**Visit note: arc welding robot for a specialist maker**

The customer builds welding equipment and sells it through dealers to small fabrication shops. He wants a six-axis arc welding robot on a floor pedestal, delivered as a MIG/MAG package, at 400 a year. Dealers install and service it with hand tools.

**Work**
- Work lies about 900 mm above the floor. Tables may stand on any side.
- Reach from the first axis to the wrist centre: at least 1.3 m.
- Payload 6 kg, with its centre of mass up to 80 mm ahead of the tool flange and 50 mm off its axis.
- Speed: at least 150°/s on the three main axes and 280°/s at the wrist.
- It must return to a taught point within 0.1 mm.
- His users' main complaint today is torch cables that snag on clamps. The cable wears out, and dealers change it on site without opening a gearbox.

**Limits**
- Whole package at most 600 kg, with full spool and power source.
- Pedestal foot at most 850 × 700 mm.
- Dry hall with spatter and grinding dust, IP40.

**Given interfaces**
- Tool flange ISO 9409-1-40-4-M6.
- Robot foot: three M16 screws on a 500 mm circle, as on the dealers' tracks.
- His controller cabinet supplies 230 V motors. Mean draw of the arm is 600 W.
- His water-cooled welding set: 320 A continuous; torch cable about 33 mm across; 7 kg wire feeder with four M6 threads, 235 × 120 mm apart, to ride on the arm.
- Wire on 15 kg S300 spools, on its own stand. The light-barrier fork that checks the torch tip needs a stand too.

**Cost:** arm, pedestal and stands at about €16,000 works cost, without welding set and controller.

**Shop:** turning, milling, bore and shaft grinding, gear cutting (no tooth grinding), hardening, laser, press brake, tube bending, welding and coating. Suppliers cover sand, gravity and pressure die casting, forging, extrusion, moulding, thermoforming, springs and circuit boards.

The designer's answer:

## What the stretched arm asks of each joint

Close to the worst static case is the lower arm and forearm both level. I allow 45 kg for the lower arm, 24 for the elbow, 9 for the forearm, 2 for the wrist and 13 for feeder and bracket. About axis 2 that gives:

9.81 × (45×0.30 + 24×0.70 + 13×0.38 + 9×1.10 + 2×1.47 + 6×1.62) ≈ 567 N m.

The links are 150 mm from axis 1 to axis 2, a 700 mm lower arm, a 110 mm rise at the elbow and a 640 mm forearm. Reach is 150 + 700 + √(640² + 110²) = 1,499 mm. A 620 mm pedestal puts the shoulder 1,106 mm above the floor, about 200 mm over the work.

## Where the torch cable runs

| Question | Options | Choice |
|---|---|---|
| Torch cable | Loop outside the forearm; or through it | Through. An outside loop must follow roll and tilt, and it is what snags |
| Wrist motors | Behind the elbow, with concentric shafts; or in the forearm | In the forearm. In a 68 mm axle the cable's 44 mm guide leaves 12 mm a side, and the wrist's wires need that |
| Main reducers | Bought low-backlash units; or own spur gears | Own gears. Four such units would be among the dearest items in the arm |

The cable enters behind the elbow, passes a fixed guide tube inside axis 4 and leaves the forearm's short tube. From there it runs beside a one-sided beam and a one-sided tilt housing to a swivel behind the hollow tool flange. The guide tube keeps it off the wrist's wires. Four 25 mm² leads share 320 A, or 3.2 A/mm².

## Taking the play out of teeth we can't grind

Axes 1 to 4 each have two spur stages onto a hollow axle. The last pair's teeth taper by 0.75° a flank, and a spring pushes the pinion shaft along until both flanks bear. On axes 1 and 2 the spring gives 63 N: 63 / tan 0.75° = 4.8 kN at the teeth, against 600 N m / 0.131 m = 4.6 kN at rated torque. On axis 3 a 27 N spring holds to about 170 N m, just under the rated 175.

The first pairs keep 0.08 of the module as backlash, for distortion in hardening. On axes 1 and 2 that is 0.08 / 78.5 / 9.36 = 0.11 mrad at the joint.

## Drives, axis by axis

| Axis | Ratio | Static need, N m | Rated / peak, N m | Brake at joint, N m | Speed |
|---|---|---|---|---|---|
| 1 | 113 | none | 600 / 1,500 | 1,017 | 180°/s |
| 2 | 113 | 567 | 600 / 1,500 | 1,017 | 180°/s |
| 3 | 78 | 105 | 175 / 450 | 234 | 180°/s |
| 4 | 47.5 | 20 | 55 / 140 | 62 | 320°/s |
| 5 | 94 | 19 | 22 / 56 | 30 | 400°/s |
| 6 | 30 | 3 | 8 / 16 | 9.6 | 460°/s |

- **Axis 1:** the stretched arm has some 70 kg m², so peak torque brings it to 180°/s in about 0.15 s, frame and rotor not counted.
- **Axis 5:** a belt drives a flat, hollow 80:1 strain wave unit rated 34 N m. Its own bearing carries the tilt housing.
- **Axis 6:** a belt, a shaft through that unit, a bevel pair and a spur pair.
- **Motors:** a mean draw of 600 W is a third of one shoulder motor's rating, so all six are closed and have no fans.
- **Axle screws:** on axis 2, ten M10 of class 12.9 at 43.5 mm radius hold 10 × 51 kN × 0.12 × 0.0435 m = 2.7 kN m by friction.
- **Main bearings:** peak tooth force is 1,500 / 0.131 = 11.5 kN. Stopping the stretched arm with axis 1 adds up to 1,500 / 0.06 = 25 kN at axis 2, whose bearings' load centres lie about 60 mm apart. The static rating is 58 kN each.

## A stop that allows the full circle

Tables may stand on any side, so axis 1 turns ±180°. A fixed 20 mm pin and a 20 mm lug at 207 mm radius would take 11° out of the circle. The pin therefore pivots and tilts 20° either way before it holds. Axes 2 and 3 end on polyurethane buffers.

## Iron below, aluminium above

At equal section, aluminium would sag about 2.4 times as far as ductile iron, so base, frame and lower arm are iron. The lower arm is a closed box 90 mm deep with 7 mm walls. Even if the whole 1,500 N m stood at its 88 mm wide end, the stress would be about 31 MPa. From the elbow on, every kilogram loads axis 2, so the castings are aluminium.

At 400 a year, sand casting suits the large parts. Its cores form gear rooms and cable ducts, and pressure die tooling would be spread over few castings.

| Pieces | Material | Process and what it asks |
|---|---|---|
| Base, frame, lower arm, gear covers 1 and 2 | Ductile iron | Sand cast, milled; draft, core openings, machining stock |
| Elbow, forearm, tilt housing, gear covers 3 and 4, elbow, belt and side covers | Aluminium A356 | Sand cast, milled |
| Head cover, motor carrier | Aluminium 6061 | Milled from block |
| Axles, tool flange, wrist sleeves | 42CrMo4 | Turned, mostly ground; the flange's teeth hobbed and induction hardened |
| Gears, pinion shafts | 16MnCr5 | Turned, hobbed, case hardened; bores and journals ground |
| Wrist shafts | Hardened shafting | Turned, ground |
| Torch mount, guide tube, spindle | Aluminium 6061 | Turned |
| Pedestal, bracket, stands | S235 | Laser-cut plate and sawn or bent tube, welded, powder coated |
| Bottom, connector and access plates | DC01 | Laser cut |
| Feeder insulators | Phenolic laminate | Turned |
| Spool cover | ABS | Vacuum formed |

Pedestal walls are 8 mm between 20 mm top and foot plates. Walls of 20 mm would add about 90 kg and take the package past 600 kg.

## Aluminium round steel bearings

The elbow warms and grows away from its bearings. Their large outer rings are shrunk in with 0.06 mm, and a disc spring pack holds about 2 kN of preload on axes 3 and 4. In the iron shoulder, a peeled shim is enough.

## One harness through four axles

One harness rises from the rear connector plate through axle bores of 80, 64 and 56 mm. In axle 4 it lies outside the guide tube. It is braided wherever it crosses a joint. The resolver board stands behind the connector plate, and its battery is on the plate's back, so both can be reached with the robot bolted down. The battery lasts 2,600 mAh / 0.2 mA = 13,000 h.

The feeder stands on insulators. Its hose package loops down to a clamp on the base.

Motors, strain wave unit, belts, bevel gears, bearings, seals and the welding set are bought. Motors 1 to 4 must be ordered with oil-tight shafts.

## Building it and looking after it

1. Weld and coat pedestal and stands.
2. Close the gears of axes 1 and 2 into the frame, fit their motors, then bolt on the base and set it on the pedestal.
3. Bolt on the lower arm, then the elbow with its two gearboxes, then the forearm.
4. Lay the harness, fit the wrist and its motors, and close the covers.
5. Fill axes 1 to 3 with oil and axis 4 with grease. Add feeder, torch and hoses.

Each axis has two notches that a gauge blade lines up at zero. Bearings are catalogue sizes, and gear covers have jacking threads.

## Check against the brief

| Target | Verdict |
|---|---|
| Reach 1.3 m | Met. Fully stretched, at 1,499 mm, the feeder's bracket would meet the frame; with the lower arm 60° from upright it clears, and reach is 150 + 700 × sin 60° + 649 = 1,405 mm |
| Work at 900 mm, on any side | Met by the bare arm: shoulder at 1,106 mm, axis 1 ±180°. Whether the hose loop follows that far round is to be tested |
| Payload 6 kg | Static torque met on axes 3 to 6. Not shown on axis 2, which has 6% in hand at most, on estimated weights and before the hoses' weight. Links and hoses must be weighed and the sum redone before release. Then to be tested |
| Speeds | Met: 150°/s turns the shoulder motors at 2,825 rpm, below their rated 3,000; 280°/s turns motor 5 at 4,400 of its 6,500 rpm |
| Return within 0.1 mm | Missed as drawn. First-stage play alone allows 0.16 mm at full reach if the load on axis 1 reverses. Axis 6's spur pair has 0.08 mm of play at 31 mm radius, or 0.17 mm at the torch tip, 65 mm off the axis. The play in axis 1's first pair and in axis 6's spur and bevel pairs must be taken up before release, and the return then tested, also where gravity hardly loads axes 2 to 4 |
| No snagging torch cable | To be tested. It has no loop along the forearm, but lies open beside the beam for some 350 mm, and the feeder's hose loop stays outside |
| Cable change on site | To be tested. No gearbox is opened, but the end connectors don't pass the 41 mm guide, so one is fitted after threading. Its leads and hoses are crimped in; how a dealer can do that on site must be worked out before release |
| Hand tools | Met for motors, belts and covers, which screws hold. Missed for gearbox bearings and wheels, which are shrunk in place; the customer must still be asked whether dealers may instead exchange frame, elbow and tilt housing whole, with their gears |
| 600 kg | To be tested; 535 kg by estimate, but the castings' true weight could take up most of the margin |
| Foot 850 × 700 mm | Met, 760 × 620 mm |
| IP40 | Missed as drawn; the forearm tube is open round the torch cable, and IP40 must keep out a 1 mm wire. The wrist's wires must be shut off from the cable's way before release; the cable's room to bend there, and the rest of the arm, are then to be tested |
| 230 V, 600 W mean | Voltage met; draw to be tested |
| Flange, M16 foot, feeder, spool, fork stand, 33 mm cable | Met: four M6 on a 40 mm circle, three M16 on 500 mm, feeder screws 235 × 120 mm apart, a 50.3 mm spindle for the S300 spool, and a stand each for spool and fork; the cable has 4 mm all round in its guide |
| €16,000 | Not costed; served by sand castings, our own gears and laser-cut weldments. Supplier prices and shop hours have yet to be added up |

Weak spots that stay open:
- Unground teeth make the path less true than ground ones would.
- The torch cable bends and twists at the wrist, and its life is untested. A bending and twisting test must come before release.
- With the feeder fitted, some poses of axes 2 and 3 are lost. The controller must check both angles together and lock out those in which feeder or torch would meet the arm; the customer has yet to confirm that his can.

design.py (build123d, millimetres) builds the pieces and their assembly, and ends with product, the parts list, where each made piece names the folder of its shop programs. Its other words: bodies: what moves as one, the first standing still; joins: how the copies of a body hold; joints: a tree, each at 0 in the pose drawn; stops: copies that meet at the end of a range; couples: gears, screws, belts and cables; followers: pushed along until they touch; springs: their two ends; cables: drawn only; order: each copy with the way it comes from, and how far; show: about six seconds of the product at work; stands: false if it is held, hung or bolted down; mounted: what a wall, door or bench holds; pushed: stays until it is moved on; bends: pressed aside as the other moves; yearly: how many are made in a year; spec: the ratings, loads, sizes and flows of such a product; drives: what moves each axis; tools: tool points with their payload; harnesses: wires and cables with their ends, holds and runs, cut to length. Part 1 of 5:

FILE: design.py
"""Six-axis arc welding robot with a hollow upper arm, on a pedestal, with its MIG/MAG package."""

import math
from collections import defaultdict, namedtuple
from functools import cache

from build123d import *


# An outline is a row of circles (u, v, radius), anticlockwise, joined by tangents; a negative radius is a hollow corner.
# (u, v) is (y, z) across X, (x, z) across Y and (x, y) across Z. "way" is the side from which a tool or screw comes.
Holes = namedtuple("Holes", "kind way level points d depth")  # tap, tap through, drill, dowel, pin, ream, seat, recess or mouth
Facing = namedtuple("Facing", "way level region height", defaults=(None, 4))  # no region: the whole side
Gear = namedtuple("Gear", "module teeth shift start end taper", defaults=(0,))  # taper: degrees a flank; positive if the teeth thicken toward the end
Ring = namedtuple("Ring", "bore outside width")
Turned = namedtuple("Turned", "start outside inside chamfer", defaults=((), 0.5))  # steps: (diameter, where it ends)
Motor = namedtuple("Motor", "side flange body cap length nose shaft socket bolts rotor box plugs")
Train = namedtuple("Train", "way level axle shaft motor wheel pinion first input")


def sense(way):
    return 1 if way[0] == "+" else -1


def polar(radius, angle, about=(0, 0)):
    return (about[0] + radius * math.cos(math.radians(angle)), about[1] + radius * math.sin(math.radians(angle)))


def circle_of(count, radius, first=0, about=(0, 0)):
    return [polar(radius, first + 360 * k / count, about) for k in range(count)]


def oblong(u0, u1, v0, v1, r=0):
    return [(u1 - r, v0 + r, r), (u1 - r, v1 - r, r), (u0 + r, v1 - r, r), (u0 + r, v0 + r, r)]


def square(about, side, r=0):
    return oblong(about[0] - side / 2, about[0] + side / 2, about[1] - side / 2, about[1] + side / 2, r)


def grown(corners, by):
    return [(u, v, r + by) for u, v, r in corners]


def heading(a, b):
    return math.degrees(math.atan2(b[1] - a[1], b[0] - a[0]))


def wraps(corners):
    """For each circle of an outline: the angle at which the outline meets it, and how far it runs round it."""
    normals = [heading(a, b) - math.degrees(math.acos((a[2] - b[2]) / math.dist(a[:2], b[:2]))) for a, b in zip(corners, corners[1:] + corners[:1])]
    return [(normals[k - 1], (n - normals[k - 1]) % 360 - 360 * (corners[k][2] < 0)) for k, n in enumerate(normals)]


def spaced(corners, inset, count, shift=0.0):
    """Places at even steps round an outline, inset from it."""
    corners = grown(corners, -inset)
    path = [polar(c[2], start + sweep * k / 40, c) for c, (start, sweep) in zip(corners, wraps(corners)) for k in range(41)]
    legs = list(zip(path, path[1:] + path[:1]))
    step = sum(math.dist(*leg) for leg in legs) / count
    places, ahead = [], shift * step
    for a, b in legs:
        while ahead < math.dist(a, b) and len(places) < count:
            places.append(tuple(round(2 * c) / 2 for c in polar(ahead, heading(a, b), a)))
            ahead += step
        ahead -= math.dist(a, b)
    return places


def centres(a, b):
    return a.module * (a.teeth + b.teeth) / 2


def motor_seat(motor, way, level, at, depth):
    """The recess for a motor's O-ring, and the bore for its spigot."""
    width, deep = O_RING_ROOM
    return [Holes("recess", way, level, [at], motor.nose[0] + 2 * width, deep), Holes("seat", way, level - deep, [at], motor.nose[0] + 0.04, depth - deep)]


def slot(way, level, a, b, width, depth):
    return Facing(way, level - sense(way) * depth, [(*a, width / 2), (*b, width / 2)], depth + 1)


def sync_notch(way, level, about, angle, inner, outer):
    """At an axis's zero the notches of its two links stand in line, and a gauge blade drops into both"""
    return slot(way, level, polar(inner, angle, about), polar(outer, angle, about), *SYNC_NOTCH)


def plug_port(way, level, places, wall):
    return [Holes("recess", way, level, places, *PLUG_SPOT), Holes("tap through", way, level - sense(way) * PLUG_SPOT[1], places, 12, wall - PLUG_SPOT[1])]


def belt_centres(teeth, small, large):
    free = BELT_PITCH * (teeth - (small + large) / 2)
    return (free + math.sqrt(free**2 - 2 * (BELT_PITCH * (large - small) / math.pi) ** 2)) / 4


# ---------------------------------------------------------------- skeleton
PEDESTAL_HEIGHT = 620
SHOULDER = (150, 486.5)  # axis 2, from axis 1 and the mounting face
LOWER_ARM = 700
ELBOW_OFFSET = 110
FOREARM = 640
FLANGE_DISTANCE = 200
LEAN, WRIST_DROP = -12, 37.5
# Axes 4 and 5 end where the torch cable lets them. With the feeder on, the controller also locks out the poses of axes 2 and 3
# in which feeder or torch meet the arm, as these depend on both angles.
RANGES = {1: (-180, 180), 2: (-90, 150), 3: (-245, 79), 4: (-155, 155), 5: (-90, 135), 6: (-400, 400)}
POSE = {1: 0, 2: LEAN, 3: -LEAN, 4: 0, 5: WRIST_DROP, 6: 0}
CENTRE, AXIS_4, ELBOW, WRIST = (0, 0), (0, ELBOW_OFFSET), (0, LOWER_ARM), (FOREARM, 0)

# ---------------------------------------------------------------- shop sizes
DRAFT, STOCK, LEAD_IN = 1.5, 3, 0.5
PITCH = {3: 0.5, 4: 0.7, 5: 0.8, 6: 1, 8: 1.25, 10: 1.5, 12: 1.5, 16: 2, 20: 2.5, 24: 3}  # M12 is the fine thread of the oil plugs
CLEAR = {3: 3.4, 4: 4.5, 5: 5.5, 6: 6.6, 8: 9, 10: 11, 12: 13.5, 16: 17.5}
SHRINK_FIT, PRESS_FIT, LIGHT_FIT, CUP_FIT = 0.08, 0.03, 0.016, 0.035  # interference of large wheels, small ones, ball bearings and needle cups
SMALL_FIT = 0.01  # interference of thin-section bearings
ALLOY_FIT = 0.06  # of the large outer rings in aluminium, shrunk in at 120 C; they stay tight to 70 C
PUSH_FIT, SEAL_STEP = 0.005, 0.2  # play of a bearing ring that goes on or in by hand; a seal's track is so much smaller than the bearing seat behind it
PILOT_PLAY = 0.12  # of an axle's end in the link that is bolted to it
BOND_GAP = 0.03  # play of a seat that takes retaining compound
BACKLASH = 0.04  # of the module, on each gear with straight teeth: room for a wheel that the quench leaves 0.1 out of round
TAPER, FLOAT = 0.75, 1.5  # of the last pairs' flanks; travel of a pinion shaft to each side
DOWEL, SMALL_DOWEL, DOWEL_SLIP, SET_SCREW, TORCH_SCREW = (6, 16), (4, 12), 6.05, (4, 16), (8, 25)
WASHER_M6, LOCK_WASHER = Ring(6.4, 12, 1.6), Ring(6.4, 11, 0.7)
SHIM = 0.5  # peeled to the measured stack, so that a pair of bearings has its preload
SYNC_NOTCH, CABLE_EDGE = (4, 2.5), 2  # width and depth; chamfer where the harness leaves a bore
O_RING, O_RING_ROOM = 2.5, (3.2, 2)  # cord; width and depth of its recess
PLUG_SPOT = (20, 1.5)  # the spot face under an oil plug

# ---------------------------------------------------------------- servomotors, bearings and seals
# The motors are a robot maker's short builds, the larger ones with a socket for the pinion; stock motors with a brake are longer.
OUTSIDE_PLUGS, INSIDE_PLUGS = ("M17 7", "M12 8"), ("Micro-Fit 2x3", "JST GH 7")  # power, resolver
MAIN_MOTOR = Motor(115, 12, 140, 78, 188, (80, 36), (24, 64), (11, 28), (130, 8), (56, 64), (22, 44, 30), OUTSIDE_PLUGS)
ELBOW_MOTOR = Motor(80, 8, 98, 56, 126, (50, 14), (16, 32), (9, 16), (90, 6), (40, 46), (14, 34, 20), INSIDE_PLUGS)
ROLL_MOTOR = Motor(60, 8, 78, 44, 98, (40, 4), (15, 20), (9, 16), (70, 5), (30, 42), (11, 30, 18), INSIDE_PLUGS)
WRIST_MOTOR = Motor(40, 6, 74, 32, 90, (30, 2.5), (8, 17), None, (46, 4), (21, 38), (11, 26, 12), INSIDE_PLUGS)  # 12 kPa in the air gap at rated torque
PLUG_ROOM = dict(zip(OUTSIDE_PLUGS + INSIDE_PLUGS, [(17.4, None, 10), (12.4, None, 9), (10.3, 7.3, 6), (10.5, 4.6, 3)]))  # a round one has no width
FOOT_BEARING, MAIN_BEARING = Ring(140, 190, 24), Ring(110, 150, 20)  # 71928, 71922; all pairs have a 15 degree contact angle
OUTER_BEARING, INNER_BEARING = Ring(90, 115, 13), Ring(80, 100, 10)  # 71818, 71816
FLANGE_BEARING, TAIL_BEARING, SHAFT_BEARING = Ring(50, 65, 7), Ring(35, 47, 7), Ring(8, 16, 5)  # 71810, 71807, 688
MAIN_NEEDLE_BORE = 16  # shaft diameter, inside the needles
MAIN_NEEDLE_OD = 22  # outside diameter, once pressed in
MAIN_NEEDLE_L = 16  # width
MAIN_NEEDLE_NEEDLE = 2  # needle diameter
MAIN_NEEDLE_N = 22  # needles
MAIN_NEEDLE_WALL = 1.0  # cup wall
SMALL_NEEDLE_BORE = 12  # shaft diameter, inside the needles
SMALL_NEEDLE_OD = 16  # outside diameter, once pressed in
SMALL_NEEDLE_L = 10  # width
SMALL_NEEDLE_NEEDLE = 1.5  # needle diameter
SMALL_NEEDLE_N = 22  # needles
SMALL_NEEDLE_WALL = 0.5  # cup wall
MAIN_NEEDLES = Ring(MAIN_NEEDLE_BORE, MAIN_NEEDLE_OD, MAIN_NEEDLE_L)  # HK1616
SMALL_NEEDLES = Ring(SMALL_NEEDLE_BORE, SMALL_NEEDLE_OD, SMALL_NEEDLE_L)  # HK1210
FOOT_SEAL, MAIN_SEAL, OUTER_SEAL = Ring(140, 170, 12), Ring(110, 130, 12), Ring(90, 110, 8)
INNER_SEAL, FLANGE_SEAL, V_RING = Ring(70, 90, 7), Ring(50, 62, 7), Ring(87.8, 118, 9)
SHOULDER_CAP, ELBOW_CAP, BEVEL_CAP = (120, 12), (100, 12), (47, 7)  # VK end covers
DAMPER = Ring(15.6, 30, 18)  # a sleeve, stretched over a steel pin
DISC_SPRINGS, DISC_CONE = Ring(90.5, 114, 6.5), 0.25  # five nested discs, 7.45 high when free: 2 kN on the bearings of axes 3 and 4, cold or warm
MAIN_CROSS_PIN, SMALL_CROSS_PIN, BEVEL_PIN = (4, 24, -19), (3, 14, -11), (2, 10, 16)  # diameter, length, place along the shaft
TIE_POST, BOARD_POST = (6, 10, 60, 8), (3, 5.5, 10, 3)  # thread, across flats, height, stud

# ---------------------------------------------------------------- gears, along their shafts from the final wheel's face away from the first wheel; input pinions from the end of the motor's shaft, axis 6 from axis 5
# The teeth of each last pair taper. A spring pushes the pinion shaft along until both flanks bear, and keeps them so up to the rated
# torque (63 N / tan 0.75 = 4.8 kN on axes 1 and 2). Only the first pair's play is left: 0.1 mrad at these joints.
# Flanks bear about 1020 MPa at rated torque and 1620 at the peak of an emergency stop, where case-hardened steel takes 2400.
MAIN_WHEEL, MAIN_PINION = Gear(2, 131, -0.25, 0, 32, -TAPER), Gear(2, 14, 0.25, -2, 34, TAPER)
MAIN_FIRST, MAIN_INPUT = Gear(1, 157, -0.45, 36, 50), Gear(1, 13, 0.45, 4, 28)
ELBOW_WHEEL, ROLL_WHEEL, SMALL_PINION = Gear(1.5, 112, -0.25, 0, 20, -TAPER), Gear(1.5, 94, -0.25, 0, 20, -TAPER), Gear(1.5, 14, 0.25, -2, 22, TAPER)
ELBOW_FIRST, ROLL_FIRST, SMALL_INPUT = Gear(0.8, 127, -0.45, 23, 32), Gear(0.8, 92, -0.45, 23, 32), Gear(0.8, 13, 0.45, 3, 16)
FLANGE_WHEEL, FLANGE_PINION = Gear(1, 62, -0.3, 159, 169), Gear(1, 14, 0.3, 158.5, 169.5)
BEVEL_TEETH, BEVEL_FACE = (16, 24), 4.5  # module 1
BELT_PITCH, BELT_WIDTH, BELT_TRAVEL = 3, 9, 2  # a wrist motor slides so far to each side in its slots
TILT_BELT, TURN_BELT = (94, 34, 40), (135, 16, 72)  # teeth of the belt, the motor's pulley and the driven one
TILT_BELT_Y, TURN_BELT_Y = 117, 130
REDUCER_RATIO, SHAFT_FLAT = 80, 3.5
GENERATOR_STUB, GENERATOR_FLAT, PULLEY_HUB, HUB_SCREW, HUB_SCREW_Z = 30, 14, (42, 10), (4, 6), -11

SHAFT_1 = polar(centres(MAIN_WHEEL, MAIN_PINION), 158)
MOTOR_1 = polar(centres(MAIN_FIRST, MAIN_INPUT), 250, SHAFT_1)
SHAFT_2 = polar(centres(MAIN_WHEEL, MAIN_PINION), -70, SHOULDER)
MOTOR_2 = polar(centres(MAIN_FIRST, MAIN_INPUT), -65, SHAFT_2)
SHAFT_3 = polar(centres(ELBOW_WHEEL, SMALL_PINION), 260)
MOTOR_3 = polar(centres(ELBOW_FIRST, SMALL_INPUT), 180, SHAFT_3)
SHAFT_4 = polar(centres(ROLL_WHEEL, SMALL_PINION), -75, AXIS_4)
MOTOR_4 = polar(centres(ROLL_FIRST, SMALL_INPUT), 0, SHAFT_4)
SHAFT_6 = (centres(FLANGE_WHEEL, FLANGE_PINION), 0)
WRIST_MOTOR_Z = -10
MOTOR_5, MOTOR_6 = ((FOREARM - math.sqrt(belt_centres(*belt) ** 2 - WRIST_MOTOR_Z**2), WRIST_MOTOR_Z) for belt in (TILT_BELT, TURN_BELT))
TRAINS = {
    1: Train("+Z", 202, CENTRE, SHAFT_1, MOTOR_1, MAIN_WHEEL, MAIN_PINION, MAIN_FIRST, MAIN_INPUT),
    2: Train("-Y", -36, SHOULDER, SHAFT_2, MOTOR_2, MAIN_WHEEL, MAIN_PINION, MAIN_FIRST, MAIN_INPUT),
    3: Train("+Y", -85, CENTRE, SHAFT_3, MOTOR_3, ELBOW_WHEEL, SMALL_PINION, ELBOW_FIRST, SMALL_INPUT),
    4: Train("-X", 117, AXIS_4, SHAFT_4, MOTOR_4, ROLL_WHEEL, SMALL_PINION, ROLL_FIRST, SMALL_INPUT),
}
MOTOR_SEAT = {1: 322, 2: 4, 3: -16, 4: 60, 5: TILT_BELT_Y - 11, 6: TURN_BELT_Y - 11}

# ---------------------------------------------------------------- turned pieces
MAIN_SEAT, SMALL_SEAT, SLEEVE_SEAT = 118, 84, SHAFT_BEARING.outside + BOND_GAP
FOOT_TRACK, MAIN_TRACK, OUTER_TRACK = (seal.bore - SEAL_STEP for seal in (FOOT_SEAL, MAIN_SEAL, OUTER_SEAL))
AXLE_4_BORE, SPRING_COLLAR = 68, 115
AXLE_1 = Turned(-81, [(FOOT_TRACK, -44), (140 - PUSH_FIT, -18 + SHIM), (156, 0), (MAIN_SEAT + SHRINK_FIT, MAIN_WHEEL.end), (117, 60), (110 + LIGHT_FIT, 81), (MAIN_TRACK, 98)], [(80, 98)], 1)
AXLE_2 = Turned(-52, [(MAIN_TRACK, -33), (110 + LIGHT_FIT, -12), (128, 0), (MAIN_SEAT + SHRINK_FIT, MAIN_WHEEL.end), (117, 62 - SHIM), (110 - PUSH_FIT, 83), (MAIN_TRACK, 105)], [(64, 105)], 1)
AXLE_3 = Turned(-56, [(OUTER_TRACK, -30), (90 + SMALL_FIT, -8), (SPRING_COLLAR, 0), (SMALL_SEAT + SHRINK_FIT, ELBOW_WHEEL.end), (83.5, 35), (80 + SMALL_FIT, 45), (70, 58)], [(56, 58)])
AXLE_4 = Turned(-46, [(OUTER_TRACK, -25), (90 + SMALL_FIT, -4), (SPRING_COLLAR, 0), (SMALL_SEAT + SHRINK_FIT, ROLL_WHEEL.end), (83.5, 35), (80 + SMALL_FIT, 47)], [(AXLE_4_BORE, 47)])
AXLE_1_BOLTS, AXLE_2_BOLTS = circle_of(8, 55, 22.5), circle_of(10, 43.5)  # all axle screws are class 12.9; a dowel clocks each link on its axle
AXLE_3_BOLTS, AXLE_4_BOLTS = circle_of(8, 36.5, 22.5), circle_of(8, 39.5, 60)[:6]
AXLE_1_DOWEL, AXLE_2_DOWEL, AXLE_3_DOWEL, AXLE_4_DOWEL = [(55, 0)], [(0, 43.5)], [(36.5, 0)], [(39.5, 0)]
AXLE_1_HOLES = [Holes("tap", "-Z", AXLE_1.start, AXLE_1_BOLTS, 10, 18), Holes("dowel", "-Z", AXLE_1.start, AXLE_1_DOWEL, 6, 8)]
AXLE_2_HOLES = [Holes("tap", "+Z", 105, AXLE_2_BOLTS, 10, 21), Holes("dowel", "+Z", 105, AXLE_2_DOWEL, 6, 8)]
AXLE_3_HOLES = [Holes("tap", "-Z", AXLE_3.start, AXLE_3_BOLTS, 8, 15), Holes("dowel", "-Z", AXLE_3.start, AXLE_3_DOWEL, 6, 8)]
AXLE_4_HOLES = [Holes("tap", "-Z", AXLE_4.start, [(y, -z) for y, z in AXLE_4_BOLTS], 6, 12), Holes("dowel", "-Z", AXLE_4.start, AXLE_4_DOWEL, 6, 8)]
# DIN 6885 keys: width, height, length, depth in the shaft, middle along the shaft, seat
MAIN_WHEEL_KEY, SMALL_WHEEL_KEY = (12, 8, 25, 5, 16, MAIN_SEAT), (6, 6, 16, 3.5, 10, SMALL_SEAT)
MAIN_FIRST_KEY, SMALL_FIRST_KEY = (6, 6, 16, 3.5, 43, 20), (4, 4, 10, 2.5, 27.5, 15)
MAIN_SHAFT = Turned(-20.5, [(16, -2), (32.8, MAIN_PINION.end), (20 + PRESS_FIT, 52), (16, 74)])
SMALL_SHAFT = Turned(-15, [(12, -2), (24.6, SMALL_PINION.end), (15 + PRESS_FIT, 33), (12, 46)])
MAIN_MOTOR_PINION = Turned(-28, [(11 + LIGHT_FIT, MAIN_INPUT.start), (15.9, MAIN_INPUT.end)])
SMALL_MOTOR_PINION = Turned(-16, [(9 + LIGHT_FIT, SMALL_INPUT.start), (12.7, SMALL_INPUT.end)], (), 0.3)
MAIN_PINION_HOLES, SMALL_PINION_HOLES, LONG_SHAFT_HOLES = ([Holes("drill", "+X", d / 2, [(0, pin[2])], pin[0], d)] for pin, d in ((MAIN_CROSS_PIN, 12), (SMALL_CROSS_PIN, 10), (BEVEL_PIN, 7)))
MAIN_WHEEL_BLANK = Turned(0, [(265, MAIN_WHEEL.end)], [(MAIN_SEAT, MAIN_WHEEL.end)], 1)
ELBOW_WHEEL_BLANK = Turned(0, [(170.2, ELBOW_WHEEL.end)], [(SMALL_SEAT, ELBOW_WHEEL.end)])
ROLL_WHEEL_BLANK = Turned(0, [(143.2, ROLL_WHEEL.end)], [(SMALL_SEAT, ROLL_WHEEL.end)])
MAIN_FIRST_BLANK = Turned(MAIN_PINION.end, [(44, MAIN_FIRST.start), (158.1, MAIN_FIRST.end), (44, 52)], [(20, 52)])
ELBOW_FIRST_BLANK = Turned(SMALL_PINION.end, [(30, ELBOW_FIRST.start), (102.4, ELBOW_FIRST.end), (30, 33)], [(15, 33)])
ROLL_FIRST_BLANK = Turned(SMALL_PINION.end, [(30, ROLL_FIRST.start), (74.4, ROLL_FIRST.end), (30, 33)], [(15, 33)])
SPRING = dict(wire=1.3, outer=9.5, active_coils=5, free_length=20, fitted_length=14)  # 63 N
SMALL_SPRING = {**SPRING, "wire": 1, "free_length": 22}  # 27 N
THRUST_PAD = Turned(0, [(10, 3), (6 + PRESS_FIT, 7)], (), 0.3)
SPRING_PLUNGER = Turned(0, [(10, 3), (6, 3 + SPRING["fitted_length"] - FLOAT)], (), 0.3)  # its stem ends the shaft's travel
CROSS_SLEEVE = Turned(55, [(20 + PRESS_FIT, 57), (32, 60), (19.97, 122)], [(SLEEVE_SEAT, 62), (13, 117), (SLEEVE_SEAT, 122)], 0.3)
CROSS_SHAFT = Turned(47, [(6.02, 57), (8.009, 136)], (), 0.3)
CROSS_SHAFT_FLAT = Facing("+X", SHAFT_FLAT, oblong(-10, 10, 122, 142, 4), 1)
SLEEVE_COLLAR, BEVEL_SHIM = 155, Ring(20.2, 23.8, SHIM)  # the shim under the long sleeve's collar sets the bevel mesh
LONG_SLEEVE = Turned(22, [(19.98, 135), (20 + PRESS_FIT, SLEEVE_COLLAR), (23.6, 157)], [(SLEEVE_SEAT, 27), (13, 152), (SLEEVE_SEAT, 157)], 0.3)
LONG_SHAFT = Turned(7, [(6 - BOND_GAP, 22), (8.009, 157), (6.02, 169.5)], (), 0.3)
FLANGE_PINION_BLANK = Turned(157, [(10.4, 158.5), (16.6, 169.5)], [(6, 169.5)], 0.3)
TOOL_FLANGE = Turned(141, [(35 + SMALL_FIT, 153), (38, 159), (63.4, 169), (54, 175), (50 + SMALL_FIT, 183), (49.99, FLANGE_DISTANCE)], [(25, FLANGE_DISTANCE)], 0.3)
TOOL_BOLTS, TOOL_DOWEL = circle_of(4, 20, 45), [(0, 20)]  # ISO 9409-1-40-4-M6
TOOL_FLANGE_HOLES = [Holes("tap", "+Z", FLANGE_DISTANCE, TOOL_BOLTS, 6, 12), Holes("dowel", "+Z", FLANGE_DISTANCE, TOOL_DOWEL, 6, 8)]
TOOL_FLANGE_FACES = [sync_notch("+Z", FLANGE_DISTANCE, CENTRE, 180, 24, 27)]
TORCH_MOUNT = Turned(197, [(72, 232)], [(50.04, FLANGE_DISTANCE), (24.04, 232)])
TORCH_DOWEL, TORCH_FLAT = [(0, -20)], (11, 221)  # the dowel clocks the neck; a set screw on the sunk flat holds the torch in
TORCH_MOUNT_HOLES = [
    Holes("recess", "+Z", 232, TOOL_BOLTS, 11, 22),
    Holes("drill", "-Z", FLANGE_DISTANCE, TOOL_BOLTS, CLEAR[6], 10),
    Holes("dowel", "-Z", FLANGE_DISTANCE, TOOL_DOWEL, DOWEL_SLIP, 9),
    Holes("dowel", "+Z", 232, TORCH_DOWEL, 6, 8),
    Holes("tap through", "+X", 36, [(0, TORCH_FLAT[1])], TORCH_SCREW[0], 25),
]
GUIDE_SEAT = (3, 24)
GUIDE_TUBE = Turned(-9, [(53, GUIDE_SEAT[0]), (49.9, GUIDE_SEAT[1]), (44, 180)], [(41, 180)], 0.6)  # the torch cable runs inside it, the wrist's wires outside
DAMPER_PIN = Turned(-26, [(16 + PRESS_FIT, DAMPER.width), (22, DAMPER.width + 2)])
FOOT_SLEEVE = Turned(0, [(56, 12), (25 + PRESS_FIT, 20)], [(CLEAR[16], 20)])
STOP_PIN, STOP_PIVOT, STOP_CUSHION = Turned(-10, [(20, 92)], (), 1), (8, 35), (12, 26)  # from its pivot; two rubber cushions keep it upright
STOP_PIN_HOLES = [Holes("drill", "+X", 10, [CENTRE], STOP_PIVOT[0] + 0.2, 20)]

# ---------------------------------------------------------------- base (origin: axis 1 on the mounting face)
BASE_PLAN = [(62, 0, 210), (-20, 0, 243), (-330, 172, 38), (-330, -172, 38), (-20, 0, 243)]
BASE_SOLE, BASE_SHOULDER, BASE_DECK, BASE_REAR, BASE_WALL, BASE_SLOPE = 12, 104, 125, -372, 9, 6
BASE_CROWN = [(0, 96), (205, 96), (202, BASE_SHOULDER), (140, 114), (134, BASE_DECK), (0, BASE_DECK)]
BASE_WING = [(-390, 20, 0), (-280, 116, 0), (-390, 116, 0)]  # cut off each rear corner
CONNECTOR_BOX, CONNECTOR_BOX_TOP = oblong(BASE_REAR - 6, -160, -134, 134, 14), 148
BASE_BOLTS, BASE_BOLT_SEAT = circle_of(3, 250), 40
# The lug under the frame pushes the stop pin over to the end of its slot, so that axis 1 stops 2 degrees past its range either way
STOP_PIN_AT, STOP_PIN_SEAT, STOP_PIVOT_Z, STOP_FLOOR, STOP_TILT = (207, 0), 116, 85, 70, 20
STOP_SLOT, STOP_PIVOT_FACE = [(STOP_PIN_AT[0], y, 10.5) for y in (-11.5, 11.5)], 227
TUNNEL = [(-10, 0, 104), (-342, 98, 18), (-342, -98, 18)]
BOTTOM_PLATE, PLATE_SHEET = grown(TUNNEL, 14), 3
BOTTOM_BOLTS = spaced(BOTTOM_PLATE, 7, 8, 0.1)
CONNECTOR_PLATE, CONNECTOR_SHEET, CONNECTOR_WINDOW = oblong(-120, 120, 16, 138, 6), 4, oblong(-100, 100, 34, 120, 11)
CONNECTOR_BOLTS = [(y, z) for y in (-110, 110) for z in (26, 128)]
HOSE_POST_AT = (-353, -64)
HOSE_POST_BOLTS = [(-340, HOSE_POST_AT[1] + y) for y in (-30, 30)]
EARTH_FACE, EARTH_AT, RING_TERMINAL = -176, (-60, 108), 0.8  # each earth ring lies on bare, flat metal, under a toothed washer
AXLE_1_HEADS = 101
BASE_FACES = [
    Facing("-Z", BASE_SOLE),
    *(Facing(way, 80 - side, oblong(-400, BASE_REAR, -150, 150, 11), 70) for way, side in (("+Z", 1), ("-Z", -1))),
    Facing("-Z", EARTH_AT[1] + 9, oblong(EARTH_FACE - 26, EARTH_FACE, EARTH_AT[0] - 22, EARTH_AT[0] + 22, 11), 21),
    Facing("+Z", STOP_PIN_SEAT, grown(STOP_SLOT, 12)),
    Facing("+Z", STOP_FLOOR, STOP_SLOT, STOP_PIN_SEAT - STOP_FLOOR),
    sync_notch("+Z", BASE_DECK, CENTRE, 90, 106, 124),
]
BASE_HOLES = [
    Holes("seat", "+Z", BASE_DECK, [CENTRE], FOOT_TRACK + PILOT_PLAY, 4),
    Holes("recess", "+Z", BASE_DECK - 4, [CENTRE], 80, 26),
    Holes("recess", "+Z", BASE_BOLT_SEAT + STOCK, BASE_BOLTS, 36, STOCK),
    Holes("dowel", "+Z", BASE_DECK - 4, AXLE_1_DOWEL, DOWEL_SLIP, 9),
    Holes("pin", "+X", STOP_PIVOT_FACE, [(0, STOP_PIVOT_Z)], STOP_PIVOT[0], STOP_PIVOT[1] + 2.5),
    Holes("tap through", "+Z", CONNECTOR_BOX_TOP, HOSE_POST_BOLTS, 8, BASE_WALL + 2),
    Holes("drill", "+Z", BASE_DECK - 4, AXLE_1_BOLTS, CLEAR[10], 26),
    Holes("recess", "-Z", 98, AXLE_1_BOLTS, 20, 3),
    Holes("seat", "-Z", BASE_SOLE, BASE_BOLTS, 25, 9),
    Holes("recess", "-Z", BASE_SOLE + 9, BASE_BOLTS, CLEAR[16], 20),
    Holes("tap", "-Z", BASE_SOLE, BOTTOM_BOLTS, 5, 9),
    Holes("tap", "-X", BASE_REAR, CONNECTOR_BOLTS, 5, 8),
    Holes("tap", "-X", EARTH_FACE, [EARTH_AT], 6, 8.5),
]
# The board stands upright and faces the rear window; the battery is on the back of the connector plate.
BOARD_AT, BOARD_SIZE, BOARD_BRACKET_X = (33, 77), (120, 80), -225
BOARD_BOLTS, BOARD_BRACKET, BASE_POSTS = [(x, y) for x in (-55, 55) for y in (-35, 35)], [(95, BASE_SOLE, 0), (91, 115, 4), (-25, 115, 4), (-29, BASE_SOLE, 0)], [(-222, -70)]
BATTERY_AT, BATTERY_SIZE, BATTERY_BOLTS = (74, 77), (46, 56, 20), [(0, -34), (0, 34)]
POWER_SOCKET_AT, POWER_SOCKET_CUT = (-42, 96), (82, 35)  # housing size 16B
POWER_SOCKET_BOLTS = [(u, v) for u in (-51.5, 51.5) for v in (-16, 16)]
SIGNAL_SOCKET = [(0, -12), (10, -12), (10, 0), (15, 0), (15, 4), (11.5, 4), (11.5, 22), (9, 22), (9, 10), (0, 10)]
BRAKE_BUTTON = [(0, -20), (5, -20), (5, -11), (6, -11), (6, 0), (9, 0), (9, 9), (6.5, 9), (6.5, 4), (5.5, 4), (5.5, 7), (0, 7)]
SIGNAL_SOCKET_AT, PLATE_EARTH_AT = (33, 100), (36, 70)
BRAKE_BUTTONS = {axis: (-107 + 22 * axis, 50) for axis in RANGES}

# ---------------------------------------------------------------- frame and its covers (origin as the base)
TUB_PLAN, TUB_JOINT, TUB_TOP = [(0, 0, 165), (-150, 72, 88), (-205, 0, 39), (-196, -66, 44)], 198, 326
# The tub's dome: height, how far the middle of its front lies back, and how far its front, its far rear corner and its rear stand in from the plan
TUB_DOME = [(186, 0, 0, 0, 0), (208, 0, 0, 0, 0), (230, 0, 0, 0, 0), (251, 1, 2, 1, 0), (270, 2, 9, 4, 1), (286, 5, 20, 10, 2), (298, 8, 33, 17, 3), (308, 12, 48, 26, 5), (316, 15, 61, 36, 8), (323, 18, 73, 48, 13), (328, 20, 82, 60, 19)]
TUB_VAULT = [(189, 0, 0, 0, 0), (210, 0, 0, 0, 0), (230, 0, 0, 0, 0), (249, 1, 2, 1, 0), (266, 2, 8, 4, 1), (279, 4, 17, 8, 1), (290, 7, 29, 14, 2), (299, 10, 42, 21, 4)]  # from inside the wall
TUB_SHELF, TUB_SHELF_Y, TUB_CEILING = [(200, 288, 20), (200, 400, 20), (-260, 400, 20), (-165, 318, 50)], 99, 256  # the step that lets the side cover off
FRAME_WALL, TUB_FLANGE = 10, (21, 222)  # width and top of the flange inside the tub's mouth
TUB_ROOM = [(0, 0, 141), (*SHAFT_1, 84), (*MOTOR_1, 46)]
GEAR_CASE, GEAR_CASE_JOINT = [(*SHOULDER, 169), (215, 255, 50), (258, 258, 50)], -90
GEAR_ROOM = [(*SHOULDER, 141), (*SHAFT_2, 84), (*MOTOR_2, 44), (*SHAFT_2, 86)]
DUCT, DUCT_JOINT = [(*SHOULDER, 102), (-40, 510, -85), (-52, 392, 28), (-58, 300, 22), (112, 300, 22), (166, 352, -30)], 105
DUCT_ROOM = [(*SHOULDER, 85), (-40, 510, -102), (-50, 390, 12), (-51, 318, 12), (104, 318, 12), (166, 352, -47)]
COLUMN = [(0, 290, 0), (124, 290, 0), (146, 368, -60), (54, 376, 30), (0, 412, 0)]  # half its section; the hollow foot runs out into the dome
COLUMN_ROOM = [(0, 307, 0), (84, 314, 7), (146, 368, -70), (54, 376, 20), (0, 402, 0)]
GEAR_WALL = [(*SHOULDER, 152), (*SHAFT_2, 95)]  # between the oil of axis 2 and the rooms behind it
LIFTING_EYE, EYE_AT, EYE_BORE = [(2, 607, 35), (20, 520, 30), (90, 616, 30)], (2, 607), 38
COVER_1_BOLTS, COVER_1_DOWELS = spaced(TUB_PLAN, 12, 14), spaced(TUB_PLAN, 12, 2, 0.07)
COVER_2_BOLTS, COVER_2_DOWELS = spaced(GEAR_CASE, 15, 12, 0.35), spaced(GEAR_CASE, 15, 2, 0.14)
COVER_1_JACKS, COVER_2_JACKS = spaced(TUB_PLAN, 7, 2, 0.5), spaced(GEAR_CASE, 15, 2, 0.64)  # threads for pressing a cover off, each over solid iron
SIDE_COVER_BOLTS = spaced(DUCT, 10, 6, 0.4)
MOTOR_1_BOLTS, MOTOR_2_BOLTS = (circle_of(4, MAIN_MOTOR.bolts[0] / 2, 45, at) for at in (MOTOR_1, MOTOR_2))
GROMMET_1, GROMMET_2, GROMMET = (62, 352), (62, 345), Ring(14, 24, 14)
OIL_FILLER = (-192, 76)  # on the seat of motor 1; the oil stands 44 under it, in both upper bearings
# The air above each of these bearings leaves by a hole into a cored notch, so that the oil rises in their bores
AIR_VENTS = [(282, (0, -68.5)), (277, polar(8.5, -90, SHAFT_1))]  # the floor that each starts from, and its place
VENT_D, VENT_Z, VENT_NOTCH = 4, 292, (16, 10, 22)  # the notch's middle; its width, height and length
FRAME_POSTS = [(-46, (-17, 342)), (18, (86, 400))]  # the floor that each stands on, and its place
FRAME_FACES = [
    Facing("-Z", TUB_JOINT),
    Facing("-Y", GEAR_CASE_JOINT, grown(GEAR_CASE, -1)),
    Facing("+Y", DUCT_JOINT, grown(DUCT, 1)),
    Facing("+Y", MOTOR_SEAT[2], square(MOTOR_2, 122, 12)),
    Facing("+Z", MOTOR_SEAT[1], oblong(-245, MOTOR_1[0] + 61, -115, 115, 12), 6),
]
FRAME_HOLES = [
    Holes("recess", "-Z", 256, [CENTRE], 156, 5),
    Holes("seat", "-Z", 261, [CENTRE], MAIN_BEARING.outside + PUSH_FIT, 21),
    Holes("seat", "-Z", 282, [CENTRE], MAIN_SEAL.outside, 15),
    Holes("recess", "-Z", 297, [CENTRE], 114, 10),
    Holes("recess", "-Z", 256, [SHAFT_1], 52, 1),
    Holes("seat", "-Z", 257, [SHAFT_1], MAIN_NEEDLES.outside - CUP_FIT, 20),
    Holes("recess", "-Z", 277, [SHAFT_1], 10.2, 16),
    *(Holes("recess", "-Z", floor, [at], VENT_D, VENT_Z - 2 - floor) for floor, at in AIR_VENTS),
    Holes("tap", "-Z", TUB_JOINT, COVER_1_BOLTS, 8, 15),
    Holes("dowel", "-Z", TUB_JOINT, COVER_1_DOWELS, 6, 8),
    *motor_seat(MAIN_MOTOR, "+Z", MOTOR_SEAT[1], MOTOR_1, 70),
    Holes("tap", "+Z", MOTOR_SEAT[1], MOTOR_1_BOLTS, 8, 15),
    Holes("tap through", "+Z", MOTOR_SEAT[1], [OIL_FILLER], 12, MOTOR_SEAT[1] - TUB_VAULT[-1][0]),
    Holes("recess", "-Y", -31, [SHOULDER], 156, 6),
    Holes("seat", "-Y", -25, [SHOULDER], MAIN_BEARING.outside + PUSH_FIT, 21),
    Holes("seat", "-Y", -4, [SHOULDER], MAIN_SEAL.outside, 15),
    Holes("recess", "-Y", 11, [SHOULDER], 114, 8),
    Holes("recess", "-Y", -32, [SHAFT_2], 36, 1),
    Holes("seat", "-Y", -31, [SHAFT_2], MAIN_NEEDLES.outside - CUP_FIT, 20),
    Holes("dowel", "-Y", -11, [SHAFT_2], 6, 4.5),
    Holes("tap", "-Y", GEAR_CASE_JOINT, COVER_2_BOLTS, 8, 15),
    Holes("dowel", "-Y", GEAR_CASE_JOINT, COVER_2_DOWELS, 6, 8),
    *motor_seat(MAIN_MOTOR, "+Y", MOTOR_SEAT[2], MOTOR_2, 37),
    Holes("tap", "+Y", MOTOR_SEAT[2], MOTOR_2_BOLTS, 8, 15),
    Holes("tap", "+Y", DUCT_JOINT, SIDE_COVER_BOLTS, 6, 12),
    *(Holes("tap", "+Y", floor, [at], 6, 9) for floor, at in FRAME_POSTS),
    Holes("drill", "-X", -80, [GROMMET_1], GROMMET.outside, 19),
    Holes("drill", "+X", 146, [GROMMET_2], GROMMET.outside, 30),
]
COVER_1_BACK, COVER_1_RADIUS, COVER_1_HUB, SUMP_END = 182, 112, 131, 160
AXIS_1_LUG = [(x - STOP_PIN_AT[0], 0, 10) for x in (-12, 12)]
COVER_1_FACES = [Facing("+Z", TUB_JOINT), sync_notch("-Z", COVER_1_HUB, CENTRE, 90, 100, 112)]
COVER_1_HOLES = [
    Holes("seat", "+Z", TUB_JOINT, [CENTRE], FOOT_BEARING.outside - LIGHT_FIT, 38),
    Holes("seat", "+Z", 160, [CENTRE], FOOT_SEAL.outside, 23),
    Holes("recess", "+Z", 137, [CENTRE], 146, 7),
    Holes("seat", "+Z", TUB_JOINT, [SHAFT_1], MAIN_NEEDLES.outside - CUP_FIT, 21),
    Holes("dowel", "+Z", 177, [SHAFT_1], 6, 4.5),
    Holes("drill", "+Z", TUB_JOINT, COVER_1_BOLTS, CLEAR[8], 16),
    Holes("dowel", "+Z", TUB_JOINT, COVER_1_DOWELS, DOWEL_SLIP, 9),
    Holes("recess", "-Z", COVER_1_BACK, COVER_1_BOLTS, 32, 8.5),
    Holes("tap through", "+Z", TUB_JOINT, COVER_1_JACKS, 6, 16),
    *plug_port("-Z", SUMP_END, [MOTOR_1], 12),
]
COVER_2_BACK, COVER_2_DOME, COVER_2_HUB, DAMPER_SEAT, PLUG_BOSS = -105, -120, -134, -146, -114
SHOULDER_DAMPERS, OIL_PLUGS_2 = [polar(135, angle, SHOULDER) for angle in (221, 259)], [*(polar(124, angle, SHOULDER) for angle in (18, 174)), (238, 246)]
COVER_2_FACES = [Facing("+Y", GEAR_CASE_JOINT), sync_notch("-Y", COVER_2_HUB, SHOULDER, -10, 76, 86)]
COVER_2_HOLES = [
    Holes("seat", "+Y", GEAR_CASE_JOINT, [SHOULDER], MAIN_BEARING.outside - LIGHT_FIT, 28),
    Holes("seat", "+Y", -118, [SHOULDER], MAIN_SEAL.outside, 17),
    Holes("seat", "+Y", GEAR_CASE_JOINT, [SHAFT_2], MAIN_NEEDLES.outside - CUP_FIT, 21),
    Holes("recess", "+Y", -111, [SHAFT_2], 10.2, 16),
    Holes("drill", "+Y", GEAR_CASE_JOINT, COVER_2_BOLTS, CLEAR[8], 15),
    Holes("dowel", "+Y", GEAR_CASE_JOINT, COVER_2_DOWELS, DOWEL_SLIP, 9),
    Holes("recess", "-Y", COVER_2_BACK, COVER_2_BOLTS, 18, 7.5),
    Holes("seat", "-Y", DAMPER_SEAT, SHOULDER_DAMPERS, 16, -DAMPER_PIN.start),
    Holes("tap through", "+Y", GEAR_CASE_JOINT, COVER_2_JACKS, 6, 15),
    Holes("tap through", "+Y", GEAR_CASE_JOINT, OIL_PLUGS_2, 12, 24),
    Holes("recess", "-Y", PLUG_BOSS, OIL_PLUGS_2, *PLUG_SPOT),
]
SIDE_COVER_TOP, COVER_WALL = 127, 5
SIDE_HOOD = (grown(DUCT, -2.5), DUCT_JOINT, SIDE_COVER_TOP, 10)
SIDE_COVER_FACES = [Facing("-Y", DUCT_JOINT)]
SIDE_COVER_HOLES = [Holes("drill", "-Y", DUCT_JOINT, SIDE_COVER_BOLTS, CLEAR[6], 11), Holes("recess", "+Y", SIDE_COVER_TOP, SIDE_COVER_BOLTS, 22, 12)]

# ---------------------------------------------------------------- lower arm (origin: axis 2, z along the arm)
ARM_BEAM, ARM_MIDDLE, ARM_HALF, ARM_WALL = [(*CENTRE, 78), (*ELBOW, 44)], -190, 45, 7
ARM_FACE, ARM_NOSE = -137, -247
ARM_HUBS = [((*CENTRE, 88), 9), ((*ELBOW, 69), 6)]  # circle, rounding of its nose
HAND_HOLE, HAND_HOLE_FACE, ARM_COVER_D = (0, 380), -142, 80
ARM_COVER_BOLTS, ARM_POSTS, ARM_EARTH_AT, ARM_POST_FLOOR = circle_of(3, 33, 90, HAND_HOLE), [(-3, 390)], (-3, 370), -216
STOP_RADIUS = 140
ELBOW_DAMPER, ELBOW_DAMPER_SEAT = polar(STOP_RADIUS, -54.5, ELBOW), -148
ARM_FACES = [
    Facing("+Y", ARM_FACE),
    Facing("-Y", ARM_NOSE),
    Facing("+Y", HAND_HOLE_FACE, [(*HAND_HOLE, 46)]),
    sync_notch("+Y", ARM_FACE, CENTRE, -10, 76, 86),
    sync_notch("+Y", ARM_FACE, ELBOW, 130, 61, 68),
]
ARM_HOLES = [
    Holes("seat", "+Y", ARM_FACE, [CENTRE], MAIN_TRACK + PILOT_PLAY, 4),
    Holes("recess", "+Y", ARM_FACE - 4, [CENTRE], 64, 20),
    Holes("drill", "+Y", ARM_FACE - 4, AXLE_2_BOLTS, CLEAR[10], 19),
    Holes("seat", "+Y", ARM_FACE, [ELBOW], OUTER_TRACK + PILOT_PLAY, 4),
    Holes("recess", "+Y", ARM_FACE - 4, [ELBOW], 56, 16),
    Holes("drill", "+Y", ARM_FACE - 4, circle_of(8, 36.5, 22.5, ELBOW), CLEAR[8], 15),
    Holes("recess", "+Y", HAND_HOLE_FACE, [HAND_HOLE], 54, 12),
    Holes("tap through", "+Y", HAND_HOLE_FACE, ARM_COVER_BOLTS, 5, 10),
    Holes("dowel", "+Y", ARM_FACE - 4, [*AXLE_2_DOWEL, (AXLE_3_DOWEL[0][0], LOWER_ARM)], DOWEL_SLIP, 9),
    Holes("seat", "+Y", ELBOW_DAMPER_SEAT, [ELBOW_DAMPER], 16, -DAMPER_PIN.start),
    Holes("recess", "+Y", ARM_POST_FLOOR + 2, [*ARM_POSTS, ARM_EARTH_AT], 21, 2),
    Holes("tap", "+Y", ARM_POST_FLOOR, [*ARM_POSTS, ARM_EARTH_AT], 6, 9),
    Holes("seat", "-Y", ARM_NOSE, [CENTRE], SHOULDER_CAP[0], 13),
    Holes("recess", "-Y", -160, [CENTRE], 106, 3),
    Holes("seat", "-Y", ARM_NOSE, [ELBOW], ELBOW_CAP[0], 13),
    Holes("recess", "-Y", -156, [ELBOW], 89, 3),
    Holes("mouth", "-Y", -157, [CENTRE], 64, CABLE_EDGE),
    Holes("mouth", "-Y", -153, [ELBOW], 56, CABLE_EDGE),
]

# ---------------------------------------------------------------- elbow housing and its covers (origin: axis 3)
ELBOW_SIDE = [(0, 0, 108), (-114, -22, 26), (-84, -104, 60), (*SHAFT_3, 73), (82, -22, 22), (98, 86, 22)]
ELBOW_GEAR_JOINT, ELBOW_COVER_JOINT, ELBOW_FRONT, ELBOW_FLOOR = -88, 100, 120, -38
ELBOW_BARREL = [(0, 1), (56, 4), (69, 14), (72, 42), (86, 48), (91, 60), (91, ELBOW_FRONT + 2), (0, ELBOW_FRONT + 5)]
ELBOW_FRONT_PLAN = [(*AXIS_4, 90), (0, 34, 58), (81, 1, 20), (81, 70, 20)]
HOSE_TROUGH = 28
ROOM_3 = [(0, 0, 90), (*MOTOR_3, 30), (*SHAFT_3, 55)]
ROOM_4 = [(*AXIS_4, 77), (*SHAFT_4, 41), (*MOTOR_4, 24)]
MOTOR_ROOM = [(0, 0, 93), (-113, -22, 12), (-84, -104, 46), (*SHAFT_3, 58), (45, -50, 12), (45, 78, 12)]
COVER_3_BOLTS, COVER_3_DOWELS = spaced(ELBOW_SIDE, 10, 10, 0.2), spaced(ELBOW_SIDE, 10, 2, 0.14)
COVER_4_BOLTS = [*(polar(83.5, angle, AXIS_4) for angle in (5, 60, 110, 155, 210)), (-42, 14), (52, -14), (93, 32)]
COVER_4_DOWELS = [polar(83.5, 85, AXIS_4), (-8, -15)]
COVER_3_JACKS, COVER_4_JACKS = spaced(ELBOW_SIDE, 10, 2, 0.94), [polar(83.5, 132, AXIS_4), (72, -11)]
ELBOW_COVER_BOLTS = spaced(ELBOW_SIDE, 9, 6, 0.28)
MOTOR_3_BOLTS, MOTOR_4_BOLTS = circle_of(4, ELBOW_MOTOR.bolts[0] / 2, 45, MOTOR_3), circle_of(4, ROLL_MOTOR.bolts[0] / 2, 45, MOTOR_4)
ELBOW_POSTS = [(-78, 0)]
KEY_HOLE, KEY_HOLES = 9, [(-86, MOTOR_4_BOLTS[:2]), (-122, MOTOR_4_BOLTS[2:])]  # plugged ways through the rear wall to the screws of motor 4
ELBOW_FACES = [
    Facing("-Y", ELBOW_GEAR_JOINT),
    Facing("+Y", ELBOW_COVER_JOINT),
    Facing("+X", ELBOW_FRONT),
    Facing("+Y", MOTOR_SEAT[3], square(MOTOR_3, 86, 14)),
    Facing("+Y", 31, oblong(34, MOTOR_SEAT[4], -10, 74, 11), 70),
]
ELBOW_HOLES = [
    Holes("seat", "-Y", -50, [CENTRE], INNER_BEARING.outside - ALLOY_FIT, 10),
    Holes("seat", "-Y", -40, [CENTRE], INNER_SEAL.outside, 15),
    Holes("recess", "-Y", -50, [SHAFT_3], 34, 1),
    Holes("seat", "-Y", -49, [SHAFT_3], SMALL_NEEDLES.outside - CUP_FIT, 11),
    Holes("recess", "-Y", -38, [SHAFT_3], 10.2, 16),
    Holes("seat", "-Y", -50, [MOTOR_3], 50.04, 38),
    Holes("tap", "-Y", ELBOW_GEAR_JOINT, COVER_3_BOLTS, 6, 14),
    Holes("dowel", "-Y", ELBOW_GEAR_JOINT, COVER_3_DOWELS, 6, 8),
    motor_seat(ELBOW_MOTOR, "+Y", MOTOR_SEAT[3], MOTOR_3, 0)[0],
    Holes("tap", "+Y", MOTOR_SEAT[3], MOTOR_3_BOLTS, 6, 14),
    Holes("tap", "+Y", ELBOW_COVER_JOINT, ELBOW_COVER_BOLTS, 6, 12),
    Holes("tap", "+Y", -26, ELBOW_POSTS, 6, 9),
    Holes("seat", "+X", 82, [AXIS_4], INNER_BEARING.outside - ALLOY_FIT, 10),
    Holes("recess", "+X", 72, [AXIS_4], 90, 6),
    Holes("recess", "+X", GUIDE_SEAT[1] + 1, [AXIS_4], 50, GUIDE_SEAT[1] + 1),
    Holes("recess", "+X", 82, [SHAFT_4], 34, 1),
    Holes("seat", "+X", 81, [SHAFT_4], SMALL_NEEDLES.outside - CUP_FIT, 13),
    Holes("recess", "+X", 68, [SHAFT_4], 10.2, 14),
    Holes("seat", "+X", 82, [MOTOR_4], 40.04, 26),
    Holes("recess", "+X", 82, MOTOR_4_BOLTS, 7, 9),
    Holes("tap through", "+X", 73, MOTOR_4_BOLTS, 5, 13),
    *(Holes("recess", "-X", x - 14, places, 15, 14) for x, places in KEY_HOLES),
    *(Holes("drill", "-X", x, places, KEY_HOLE, 20) for x, places in KEY_HOLES),
    Holes("tap", "+X", ELBOW_FRONT, COVER_4_BOLTS, 6, 14),
    Holes("dowel", "+X", ELBOW_FRONT, COVER_4_DOWELS, 6, 8),
]
COVER_3_BACK, COVER_3_HUB, STOP_LUG = -98, -131, [(*polar(radius, 42.5), 9) for radius in (STOP_RADIUS, 112)]
BRACKET_SEAT, BRACKET_BOLTS = -112, [(-108, -20), (-110, -52), (-82, -92)]
OIL_PLUGS_3, PLUG_BOSS_3 = [polar(82, 68), polar(82, 160), polar(46, 232, SHAFT_3)], -112  # filler, level and drain
COVER_3_FACES = [Facing("+Y", ELBOW_GEAR_JOINT), Facing("-Y", BRACKET_SEAT, [(*at, 14) for at in BRACKET_BOLTS]), sync_notch("-Y", COVER_3_HUB, CENTRE, 130, 60, 68)]

COVER_3_HOLES = [
    Holes("recess", "+Y", ELBOW_GEAR_JOINT, [CENTRE], SPRING_COLLAR + 3, 11),
    Holes("seat", "+Y", -99, [CENTRE], OUTER_BEARING.outside - ALLOY_FIT, 14),
    Holes("seat", "+Y", -113, [CENTRE], OUTER_SEAL.outside, 13),
    Holes("recess", "+Y", -126, [CENTRE], 94, 6),
    Holes("recess", "+Y", ELBOW_GEAR_JOINT, [SHAFT_3], 28, 1),
    Holes("seat", "+Y", ELBOW_GEAR_JOINT - 1, [SHAFT_3], SMALL_NEEDLES.outside - CUP_FIT, 14 + FLOAT),
    Holes("dowel", "+Y", -103 - FLOAT, [SHAFT_3], 6, 4.5),
    Holes("tap through", "+Y", ELBOW_GEAR_JOINT, COVER_3_JACKS, 6, 10),
    Holes("tap through", "+Y", ELBOW_GEAR_JOINT, OIL_PLUGS_3, 12, 24),
    Holes("recess", "-Y", PLUG_BOSS_3, OIL_PLUGS_3, *PLUG_SPOT),
    Holes("drill", "+Y", ELBOW_GEAR_JOINT, COVER_3_BOLTS, CLEAR[6], 10),
    Holes("ream", "+Y", ELBOW_GEAR_JOINT, COVER_3_DOWELS, DOWEL_SLIP, 10),
    Holes("recess", "-Y", COVER_3_BACK, COVER_3_BOLTS, 12, 1.5),
    Holes("tap", "-Y", BRACKET_SEAT, BRACKET_BOLTS, 8, 16),
]
COVER_4_BACK, COVER_4_HUB = 130, 152
GREASE_PLUGS, PLUG_BOSS_4 = [MOTOR_4, polar(33, 215, SHAFT_4)], 135  # in and out
COVER_4_FACES = [Facing("-X", ELBOW_FRONT), Facing("+X", COVER_4_HUB), sync_notch("+X", COVER_4_HUB, AXIS_4, 90, 63, 74)]
COVER_4_HOLES = [
    Holes("recess", "-X", ELBOW_FRONT, [AXIS_4], SPRING_COLLAR + 3, 7),
    Holes("seat", "-X", 127, [AXIS_4], OUTER_BEARING.outside - ALLOY_FIT, 14),
    Holes("seat", "-X", 141, [AXIS_4], OUTER_SEAL.outside, 15),
    Holes("recess", "-X", ELBOW_FRONT, [SHAFT_4], 28, 1),
    Holes("seat", "-X", ELBOW_FRONT + 1, [SHAFT_4], SMALL_NEEDLES.outside - CUP_FIT, 14 + FLOAT),
    Holes("dowel", "-X", 135 + FLOAT, [SHAFT_4], 6, 4.5),
    Holes("tap through", "-X", ELBOW_FRONT, COVER_4_JACKS, 6, 10),
    *plug_port("+X", PLUG_BOSS_4, GREASE_PLUGS, PLUG_BOSS_4 - ELBOW_FRONT),
    Holes("drill", "-X", ELBOW_FRONT, COVER_4_BOLTS, CLEAR[6], 10),
    Holes("ream", "-X", ELBOW_FRONT, COVER_4_DOWELS, DOWEL_SLIP, 10),
    Holes("recess", "+X", COVER_4_BACK, COVER_4_BOLTS, 11, 1.5),
]
ELBOW_COVER_TOP, ELBOW_COVER_CREST = 120, 134
ELBOW_COVER_PANEL = [(-62, 48, 14), (-62, -40, 14), (-4, -62, -8), (20, -104, 14), (62, -12, 14), (78, 70, 14)]
ELBOW_HOOD = (grown(ELBOW_SIDE, -2.5), ELBOW_COVER_JOINT, ELBOW_COVER_TOP, 10)
ELBOW_COVER_FACES = [Facing("-Y", ELBOW_COVER_JOINT)]
ELBOW_COVER_HOLES = [Holes("drill", "-Y", ELBOW_COVER_JOINT, ELBOW_COVER_BOLTS, CLEAR[6], 11), Holes("recess", "+Y", ELBOW_COVER_TOP, ELBOW_COVER_BOLTS, 19, 10)]

# ---------------------------------------------------------------- forearm, motor carrier and belt cover (origin: axis 4, above axis 3)
TUBE_START, TUBE_END, TUBE_RADIUS, TUBE_BORE = 160, 293, 63, 55
FOREARM_TUBE = [(0, TUBE_START - 5), (TUBE_RADIUS, TUBE_START - 5), (TUBE_RADIUS, TUBE_END - 12), (TUBE_RADIUS + 2, TUBE_END - 8), (TUBE_RADIUS + 2, TUBE_END + 2), (0, TUBE_END + 2)]
FOREARM_BEAM = [  # x, y from and to, z from and to, radius of the lower and of the upper corners
    (186, 24, 56, -22, 14, 12, 7),
    (225, 24, 72, -39, 22, 14, 9),
    (264, 24, 79, -48, 24, 16, 10),
    (303, 25, 80, -49, 22, 18, 11),
    (342, 25, 80, -48, 19, 19, 11),
    (381, 25, 83, -47, 17, 19, 11),
    (420, 24, 91, -47, 17, 18, 11),
    (459, 20, 101, -47, 17, 16, 11),
    (498, 13, 106, -48, 17, 14, 11),
    (530, 9, 106, -48, 17, 12, 11),
    (552, 9, 106, -48, 17, 12, 11),
    (566, 9, 106, -47.5, 17, 11, 11),
    (576, 9, 106, -40.5, 17, 11, 11),
    (583, 11, 106, -33.5, 16, 11, 11),
    (588, 17, 106, -27, 14, 11, 10),
    (591, 27, 106, -22, 11, 11, 8),
]
FOREARM_DUCT = [
    (212, 20, 56, -24, 11, 7, 4),
    (247, 26, 70, -38, 17, 10, 5),
    (282, 30, 74, -43, 17, 12, 6),
    (317, 31, 74, -43, 15, 13, 6),
    (352, 31, 75, -42, 13, 13, 6),
    (387, 31, 77, -41, 11, 13, 6),
    (422, 30, 78, -41, 11, 12, 6),
    (457, 26, 78, -41, 10, 11, 6),
    (492, 23, 78, -39, 9, 10, 6),
]
BEAM_ROOT = [(90, -60, 0), (90, 25, 0), (35, 13, 12), (23, -60, 0)]  # the rib that ties the beam into the tube's mouth
WRIST_WEB, WRIST_OUTER, REDUCER_SEAT = 63, 92, 86
WRIST_HUB = [(*WRIST, 52), (530, 96, -80), (505, 0, 12), (505, -30, 15)]
WRIST_ROOM = [(565, -35.5, 7), (573, -26, 7), (573, 5, 7), (488, 5, 7), (475, -7, -6), (470, -20, 7), (470, -35, 7)]
WRIST_FLOOR = [(440, 0, 0), (600, 0, 0), (600, 14, 0), (538, 34, -20), (490, 26, 0), (440, 26, 0)]  # the room's near wall, from above
CABLE_RAMP = ([(420, 68, 7), (466, 66, 7), (466, 81, 7)], -40, -27)  # leads the harness from the duct to its tie
WRIST_MOTORS = {5: MOTOR_5, 6: MOTOR_6}
WRIST_MOTOR_BOLTS = {axis: circle_of(2, WRIST_MOTOR.bolts[0] / 2, 135, at) for axis, at in WRIST_MOTORS.items()}
REDUCER, REDUCER_OUTPUT = Ring(20, 90, 26), 60
REDUCER_BOLTS, OUTPUT_BOLTS = circle_of(6, 40.5), circle_of(6, 31, 30)
BELT_COVER_TOP, BELT_COVER_SINK, BELT_COVER_BOLTS = 142, 10, [(458, -8), *(polar(42, angle, WRIST) for angle in (90, -30, -90))]
BELT_COVER_SIDE = [(*WRIST, 52), (530, 98, -80), (469, 0, 18), (469, -29, 18)]
WRIST_POSTS, WRIST_POST_FLOOR = [(471, -24)], 34
# Both wrist motors hang in one carrier under the belt cover, each close behind its pulley
CARRIER = [(586, -29, 5), (586, 8, 5), (472, 8, 5), (472, -5, 5), (488, -29, 5)]
CARRIER_SHEET, CARRIER_SEAT, CARRIER_BOLTS, CARRIER_DOWELS = 4, 3, [(586, 7), (586, -28), (474, 6)], [(586, -12), (474, -5)]
CARRIER_POCKETS = {axis: oblong(x - 22.5, x + 22.5, z - 20.5, z + 20.5, 5.5) for axis, (x, z) in WRIST_MOTORS.items()}
CARRIER_TOWERS = {axis: oblong(MOTOR_6[0] - 25, x + 25, z - 22.7, z + 22.7, 8) for axis, (x, z) in WRIST_MOTORS.items()}
CARRIER_FACES = [
    *(Facing("-Y", MOTOR_SEAT[axis], pocket, MOTOR_SEAT[axis] - WRIST_OUTER) for axis, pocket in CARRIER_POCKETS.items()),
    *(
        slot("+Y", MOTOR_SEAT[axis] + CARRIER_SEAT, (x - BELT_TRAVEL, z), (x + BELT_TRAVEL, z), width, CARRIER_SEAT + 0.5)
        for axis, at in WRIST_MOTORS.items()
        for places, width in (([at], WRIST_MOTOR.nose[0] + 0.2), (WRIST_MOTOR_BOLTS[axis], CLEAR[4]))
        for x, z in places
    ),
]
